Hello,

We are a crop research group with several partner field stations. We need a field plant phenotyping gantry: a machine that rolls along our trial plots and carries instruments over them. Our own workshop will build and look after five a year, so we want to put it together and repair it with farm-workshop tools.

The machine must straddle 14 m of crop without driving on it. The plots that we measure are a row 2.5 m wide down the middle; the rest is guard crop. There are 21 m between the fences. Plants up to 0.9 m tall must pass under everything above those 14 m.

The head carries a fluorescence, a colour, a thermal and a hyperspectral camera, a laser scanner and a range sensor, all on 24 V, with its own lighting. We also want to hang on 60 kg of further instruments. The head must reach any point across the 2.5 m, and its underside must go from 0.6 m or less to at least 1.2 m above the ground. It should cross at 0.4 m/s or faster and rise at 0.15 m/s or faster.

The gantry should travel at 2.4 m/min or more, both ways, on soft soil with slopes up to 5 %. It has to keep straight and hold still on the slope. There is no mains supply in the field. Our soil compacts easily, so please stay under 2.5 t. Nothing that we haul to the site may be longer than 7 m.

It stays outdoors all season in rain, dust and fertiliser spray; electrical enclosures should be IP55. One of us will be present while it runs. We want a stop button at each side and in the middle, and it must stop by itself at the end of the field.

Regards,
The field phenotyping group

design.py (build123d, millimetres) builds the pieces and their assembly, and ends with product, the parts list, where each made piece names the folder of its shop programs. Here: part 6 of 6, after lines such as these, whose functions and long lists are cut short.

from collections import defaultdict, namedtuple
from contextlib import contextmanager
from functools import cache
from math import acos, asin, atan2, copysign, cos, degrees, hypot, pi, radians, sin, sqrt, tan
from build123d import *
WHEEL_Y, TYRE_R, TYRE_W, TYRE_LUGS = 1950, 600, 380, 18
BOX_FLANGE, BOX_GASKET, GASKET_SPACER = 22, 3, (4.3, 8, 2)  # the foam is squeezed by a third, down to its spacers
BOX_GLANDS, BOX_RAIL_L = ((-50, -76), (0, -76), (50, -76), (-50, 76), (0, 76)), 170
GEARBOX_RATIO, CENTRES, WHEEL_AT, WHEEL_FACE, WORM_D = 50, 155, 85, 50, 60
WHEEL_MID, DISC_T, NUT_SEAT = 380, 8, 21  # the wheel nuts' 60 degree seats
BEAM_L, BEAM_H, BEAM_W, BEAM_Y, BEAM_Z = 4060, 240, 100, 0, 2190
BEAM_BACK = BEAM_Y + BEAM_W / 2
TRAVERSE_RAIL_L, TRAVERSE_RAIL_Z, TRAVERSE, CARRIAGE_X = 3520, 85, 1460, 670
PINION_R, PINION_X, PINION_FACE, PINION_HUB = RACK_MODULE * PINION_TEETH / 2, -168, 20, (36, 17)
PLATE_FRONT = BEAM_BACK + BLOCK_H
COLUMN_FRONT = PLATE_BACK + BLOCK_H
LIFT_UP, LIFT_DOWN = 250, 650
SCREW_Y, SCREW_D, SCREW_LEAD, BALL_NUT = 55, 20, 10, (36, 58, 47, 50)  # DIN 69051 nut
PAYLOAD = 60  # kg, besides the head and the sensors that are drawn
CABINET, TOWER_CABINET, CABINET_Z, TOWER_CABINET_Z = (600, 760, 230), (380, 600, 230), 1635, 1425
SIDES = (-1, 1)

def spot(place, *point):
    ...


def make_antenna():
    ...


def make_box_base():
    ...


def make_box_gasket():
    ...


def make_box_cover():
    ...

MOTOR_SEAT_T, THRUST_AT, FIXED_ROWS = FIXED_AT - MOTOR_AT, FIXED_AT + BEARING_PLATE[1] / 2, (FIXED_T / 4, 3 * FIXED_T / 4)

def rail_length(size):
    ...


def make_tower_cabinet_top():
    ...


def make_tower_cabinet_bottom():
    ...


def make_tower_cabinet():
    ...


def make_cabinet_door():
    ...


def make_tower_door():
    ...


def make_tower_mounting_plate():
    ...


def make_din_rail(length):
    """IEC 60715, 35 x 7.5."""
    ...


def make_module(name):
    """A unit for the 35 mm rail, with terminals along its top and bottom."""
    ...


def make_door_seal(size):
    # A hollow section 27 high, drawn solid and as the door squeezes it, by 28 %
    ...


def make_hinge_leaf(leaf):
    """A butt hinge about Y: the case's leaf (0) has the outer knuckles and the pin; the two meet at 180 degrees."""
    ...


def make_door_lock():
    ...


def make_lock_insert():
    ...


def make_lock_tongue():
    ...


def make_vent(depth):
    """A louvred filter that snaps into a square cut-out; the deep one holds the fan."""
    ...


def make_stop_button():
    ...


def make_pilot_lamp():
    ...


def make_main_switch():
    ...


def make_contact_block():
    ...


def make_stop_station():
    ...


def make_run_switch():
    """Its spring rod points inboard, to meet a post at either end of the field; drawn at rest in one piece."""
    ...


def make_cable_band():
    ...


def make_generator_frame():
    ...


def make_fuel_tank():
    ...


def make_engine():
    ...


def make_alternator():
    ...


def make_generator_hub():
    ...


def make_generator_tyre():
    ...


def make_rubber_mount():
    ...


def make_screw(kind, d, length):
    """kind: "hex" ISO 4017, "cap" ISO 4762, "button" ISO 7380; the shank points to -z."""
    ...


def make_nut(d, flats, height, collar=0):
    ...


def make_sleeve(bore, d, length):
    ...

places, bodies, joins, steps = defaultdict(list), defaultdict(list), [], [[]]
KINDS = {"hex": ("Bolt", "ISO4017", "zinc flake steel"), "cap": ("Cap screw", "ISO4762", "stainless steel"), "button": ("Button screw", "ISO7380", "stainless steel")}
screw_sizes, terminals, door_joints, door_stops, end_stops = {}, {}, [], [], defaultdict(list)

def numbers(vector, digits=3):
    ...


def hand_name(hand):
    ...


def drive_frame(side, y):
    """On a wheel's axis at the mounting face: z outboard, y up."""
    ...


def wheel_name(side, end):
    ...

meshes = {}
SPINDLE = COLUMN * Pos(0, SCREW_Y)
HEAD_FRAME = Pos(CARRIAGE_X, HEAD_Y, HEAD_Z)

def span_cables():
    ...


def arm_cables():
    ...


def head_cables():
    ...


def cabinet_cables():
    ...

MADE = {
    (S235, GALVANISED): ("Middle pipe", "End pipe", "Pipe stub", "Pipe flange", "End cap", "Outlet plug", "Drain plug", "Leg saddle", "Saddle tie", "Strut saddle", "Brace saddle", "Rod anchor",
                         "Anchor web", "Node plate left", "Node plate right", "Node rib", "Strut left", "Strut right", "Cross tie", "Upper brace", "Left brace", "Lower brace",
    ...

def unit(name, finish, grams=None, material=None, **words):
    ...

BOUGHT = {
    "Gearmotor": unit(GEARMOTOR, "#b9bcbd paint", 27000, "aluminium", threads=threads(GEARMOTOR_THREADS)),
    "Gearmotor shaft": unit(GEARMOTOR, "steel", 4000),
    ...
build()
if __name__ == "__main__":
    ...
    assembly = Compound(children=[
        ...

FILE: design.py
        *[p * make_screw("cap", 6, 10) for p in places["Cap screw M6x10 with nylon patch"]],  # Cap screw M6x10 with nylon patch
        *[p * make_stop_button() for p in places["Stop button"]],  # Stop button
        *[p * make_contact_block() for p in places["Contact block"]],  # Contact block
        *[p * make_vent(48) for p in places["Filter fan"]],  # Filter fan
        *[p * make_vent(16) for p in places["Outlet filter"]],  # Outlet filter
        *[p * make_cabinet_door() for p in places["Cabinet door"]],  # Cabinet door
        *[p * make_main_switch() for p in places["Main switch"]],  # Main switch
        *[p * make_pilot_lamp() for p in places["Pilot lamp"]],  # Pilot lamp
        *[p * make_door_lock() for p in places["Door lock"]],  # Door lock
        *[p * make_lock_insert() for p in places["Lock insert"]],  # Lock insert
        *[p * make_nut(22, 27, 4) for p in places["Lock ring"]],  # Lock ring
        *[p * make_lock_tongue() for p in places["Lock tongue"]],  # Lock tongue

        *[p * make_door_seal(CABINET) for p in places["Cabinet door seal"]],  # Cabinet door seal
        *[p * make_hinge_leaf(0) for p in places["Case hinge leaf"]],  # Case hinge leaf
        *[p * make_hinge_leaf(1) for p in places["Door hinge leaf"]],  # Door hinge leaf
        *[p * make_tower_cabinet() for p in places["Tower cabinet"]],  # Tower cabinet
        *[p * make_tower_cabinet_bottom() for p in places["Tower cabinet bottom"]],  # Tower cabinet bottom
        *[p * make_tower_cabinet_top() for p in places["Tower cabinet top"]],  # Tower cabinet top
        *[p * make_screw("button", 8, 20) for p in places["Button screw M8x20"]],  # Button screw M8x20
        *[p * make_tower_mounting_plate() for p in places["Tower mounting plate"]],  # Tower mounting plate
        *[p * make_din_rail(rail_length(TOWER_CABINET)) for p in places["Short DIN rail"]],  # Short DIN rail
        *[p * make_module("Surge protector") for p in places["Surge protector"]],  # Surge protector
        *[p * make_module("Residual-current breaker") for p in places["Residual-current breaker"]],  # Residual-current breaker
        *[p * make_module("Inverter") for p in places["Inverter"]],  # Inverter
        *[p * make_tower_door() for p in places["Tower door"]],  # Tower door
        *[p * make_door_seal(TOWER_CABINET) for p in places["Tower door seal"]],  # Tower door seal
        *[p * make_screw("button", 6, 16) for p in places["Button screw M6x16"]],  # Button screw M6x16
        *[p * make_generator_frame() for p in places["Generator frame"]],  # Generator frame
        *[p * make_fuel_tank() for p in places["Fuel tank"]],  # Fuel tank
        *[p * make_engine() for p in places["Engine"]],  # Engine
        *[p * make_alternator() for p in places["Alternator"]],  # Alternator
        *[p * make_generator_hub() for p in places["Generator hub"]],  # Generator hub
        *[p * make_generator_tyre() for p in places["Generator tyre"]],  # Generator tyre
        *[p * make_rubber_mount() for p in places["Rubber mount"]],  # Rubber mount
        *[p * make_box_base() for p in places["Box base"]],  # Box base
        *[p * make_din_rail(BOX_RAIL_L) for p in places["Box DIN rail"]],  # Box DIN rail
        *[p * make_module("Skew sensor") for p in places["Skew sensor"]],  # Skew sensor
        *[p * make_box_gasket() for p in places["Box gasket"]],  # Box gasket
        *[p * make_sleeve(*GASKET_SPACER) for p in places["Gasket spacer"]],  # Gasket spacer
        *[p * make_box_cover() for p in places["Box cover"]],  # Box cover
        *[p * make_stop_station() for p in places["Stop station"]],  # Stop station
        *[p * make_run_switch() for p in places["End-of-run switch"]],  # End-of-run switch
        *[p * make_antenna() for p in places["Satellite antenna"]],  # Satellite antenna
        *[p * make_screw("cap", 5, 16) for p in places["Cap screw M5x16 with nylon patch"]],  # Cap screw M5x16 with nylon patch
        *[p * make_cable_band() for p in places["Cable band"]],  # Cable band
    ])

    pieces = {name: {"folder": name.lower().replace(" ", "_"), "material": material, "finish": finish} for (material, finish), names in MADE.items() for name in names}
    pieces |= BOUGHT | {name: unit(f"{KINDS[kind][1]} M{d}x{length}", KINDS[kind][2]) for name, (kind, d, length) in screw_sizes.items()}
    wheels = {wheel_name(side, end): drive_frame(side, end * WHEEL_Y) * Pos(0, 0, WHEEL_MID) for side in SIDES for end in SIDES}
    towers = {side: (f"{hand_name(side)} near wheel", f"{hand_name(side)} drive shaft", f"{hand_name(side)} far wheel") for side in SIDES}

    product = {
        "name": "Field plant phenotyping gantry",
        "yearly": 5,
        "pieces": pieces,
        "bodies": {"frame": ["Middle pipe-1"], **bodies},
        "joins": joins,
        "joints": [
            *({"name": name, "type": "hinge", "on": "frame", "moves": name, "at": numbers(place.position), "axis": [1, 0, 0]} for name, place in wheels.items()),
            *({"name": towers[side][1], "type": "hinge", "on": "frame", "moves": towers[side][1], "at": numbers(spot(drive_frame(side, 0), 0, CENTRES, WHEEL_AT)), "axis": [0, 1, 0]}
              for side in SIDES),
            {"name": "traverse", "type": "slide", "on": "frame", "moves": "carriage", "at": [CARRIAGE_X, BEAM_BACK, BEAM_Z], "axis": [1, 0, 0],
             "range": [-TRAVERSE - CARRIAGE_X, TRAVERSE - CARRIAGE_X]},
            {"name": "pinion", "type": "hinge", "on": "carriage", "moves": "pinion", "at": [CARRIAGE_X + PINION_X, PLATE_FRONT, BEAM_Z], "axis": [0, 1, 0]},
            {"name": "lift", "type": "slide", "on": "carriage", "moves": "column", "at": [CARRIAGE_X, COLUMN_FRONT, BEAM_Z], "axis": [0, 0, 1], "range": [-LIFT_DOWN, LIFT_UP]},
            {"name": "lift screw", "type": "hinge", "on": "column", "moves": "lift screw", "at": numbers(spot(SPINDLE, 0, 0, THRUST_AT)), "axis": [0, 0, 1]},
            *door_joints,
        ],
        "stops": [{"joint": joint, "at": at_end, "between": end_stops[joint, end]} for joint, end, at_end in (
            ("traverse", -1, -TRAVERSE - CARRIAGE_X), ("traverse", 1, TRAVERSE - CARRIAGE_X), ("lift", -1, LIFT_UP), ("lift", 1, -LIFT_DOWN))] + door_stops,
        "bends": [[f"Strip brush-{k}", "Nut bracket-1"] for k in (1, 2)],
        "couples": [
            *({"follows": line, "drive": near, "ratio": GEARBOX_RATIO, "between": [meshes[near][1], meshes[near][0]], "unit": True} for near, line, far in towers.values()),
            *({"follows": far, "drive": line, "ratio": 1 / GEARBOX_RATIO, "between": list(meshes[far][:2]), "unit": True} for near, line, far in towers.values()),
            {"follows": "pinion", "drive": "traverse", "ratio": -degrees(1 / PINION_R), "between": ["Pinion-1", "Rack-1"]},
            {"follows": "lift screw", "drive": "lift", "ratio": 360 / SCREW_LEAD, "between": ["Ball screw-1", "Ball nut-1"], "unit": True},
        ],
        "drives": [
            # 0.55 kW at 1450 rpm through 40:1 (95 %) and the worms' 50:1 (40 %); a tower's two wheels share it, and it is listed on one
            *({"joint": towers[side][0], "by": list(meshes[side]), "rated": 2750, "peak": 5500, "speed": 4.35, "brake": True} for side in SIDES),
            # 22 N m on the pinion's 24 mm, and 4.8 N m on the screw's 10 mm lead (90 %); the drives' current limits set the peaks
            {"joint": "traverse", "by": ["Traverse servo-1", "Gearhead shaft-1"], "rated": 900, "peak": 2000, "speed": 500, "brake": True},
            {"joint": "lift", "by": ["Lift servo-1", "Lift rotor-1"], "rated": 2700, "peak": 4000, "speed": 200, "brake": True},
        ],
        "tools": [{"on": "Camera plate-1", "at": numbers(spot(HEAD_FRAME, 0, 0, -100)), "payload_kg": PAYLOAD}],
        "carries": [{"on": ["Camera plate-1"], "newtons": 10 * PAYLOAD}],
        "rolls": {"along": [0, 1, 0], "wheels": [[name, meshes[name][2]] for name in wheels]},
        # Supply, all: generator 400/230 V, 11.5 A a phase; 5 x 2.5 mm2 to the tower cabinet: terminals, lockable main switch, surge protector, 10 A residual-current breaker.
        #   Through the tower's contactor: two inverters, 2.2 A (4 A peak) each, and by their relays the gearmotors' brakes, 0.1 A each on another phase than the heater;
        #     a screened cable with cores for motor, encoder and brake to each gearmotor, the left one by way of the tower box.
        #   From before that contactor, 5 x 1.5 mm2 along the pipe and down the left hanger: main switch, 6 A breaker, 24 V supply (0.8 A), heater (0.2 A on one phase),
        #     and through the main contactor two three-phase servo drives, 1.8 A (4 A peak) each.
        #   The worst phase carries 9 A with everything at its rating. The controller moves either the towers or the arm, so the peaks come to 9 A too.
        #   24 V 20 A: power supply, buffer module and fuse module: sensor hub 10 A (it takes 9); computer, switch and radio 4 A; controller and lit buttons 2 A;
        #     the servo drives' logic and brake outputs 4 A, by a pair to each drive; safety relay, the carriage's input module with the fan, and each tower 1 A, by way of the control terminals.
        # Control: a screened 16-core cable from the main cabinet's control terminals to those of the tower cabinet, and another to those of the tower box,
        #   each with 24 V, the fieldbus and both channels of the stop loop; the right one also has the tower contactor's coil and the inverters' safe torque off.
        # Stop buttons on the cabinet and both towers, and the end-of-run switch: two channels in series to the safety relay; it drops both contactors and all four drives' torque, and the brakes close.
        # Traverse and lift servos: one 9 mm chain cable each, 4 x 0.5 mm2 with pairs for encoder and brake, from their drives through the energy chains; each drive switches its motor's brake.
        # Five limit and home switches: inputs of the carriage's input module, which reports to the controller over RS-485.
        # Skew sensor: under the tower box's plastic hood, with a second antenna on the right tower; it gives both towers' places on the fieldbus, and both stop when one leads by 50 mm.
        # Sensor hub: Ethernet in one cable, 24 V in another of 3 x 2.5 mm2 (1 V drop). Cameras, range sensor, scanner and four lamp boards are on its fused ports, whose trigger lines flash the lamps.
        # Earth: a core in every power cable; cases and doors have their own studs, and the steelwork a bolt under the tower cabinet.
        "cables": span_cables() + arm_cables() + head_cables() + cabinet_cables(),
        "order": steps[0],
        # The dowels' holes are reamed through both pieces once the ball screw runs true.
        "tolerances": {"together": [["Nut bracket", "Carriage plate"], ["Column", "Fixed bearing block"]]},
        "show": [
            {"move": {"lift": LIFT_UP}, "seconds": 0.6},
            {"move": {"roll": 1500}, "seconds": 1.6},
            {"move": {"traverse": -TRAVERSE - CARRIAGE_X}, "seconds": 1.2},
            {"move": {"lift": -LIFT_DOWN + 200}, "seconds": 0.8},
            {"light": True, "seconds": 0.3},
            {"move": {"traverse": TRAVERSE - CARRIAGE_X}, "seconds": 1.6, "steady": True},
            {"move": {"lift": 0, "traverse": 0}, "seconds": 0.7},
        ],
        # IP55 is that of the cabinets and the tower box, and the lamps' boxes are IP67; so is the input module under the carriage's drained hood; the generator has no rating yet
        "spec": {"grams": 2100000, "volts": 400, "watts": 3200, "ip": 55, "use": "outdoor", "hot": {"Heater-1": 60}},
    }
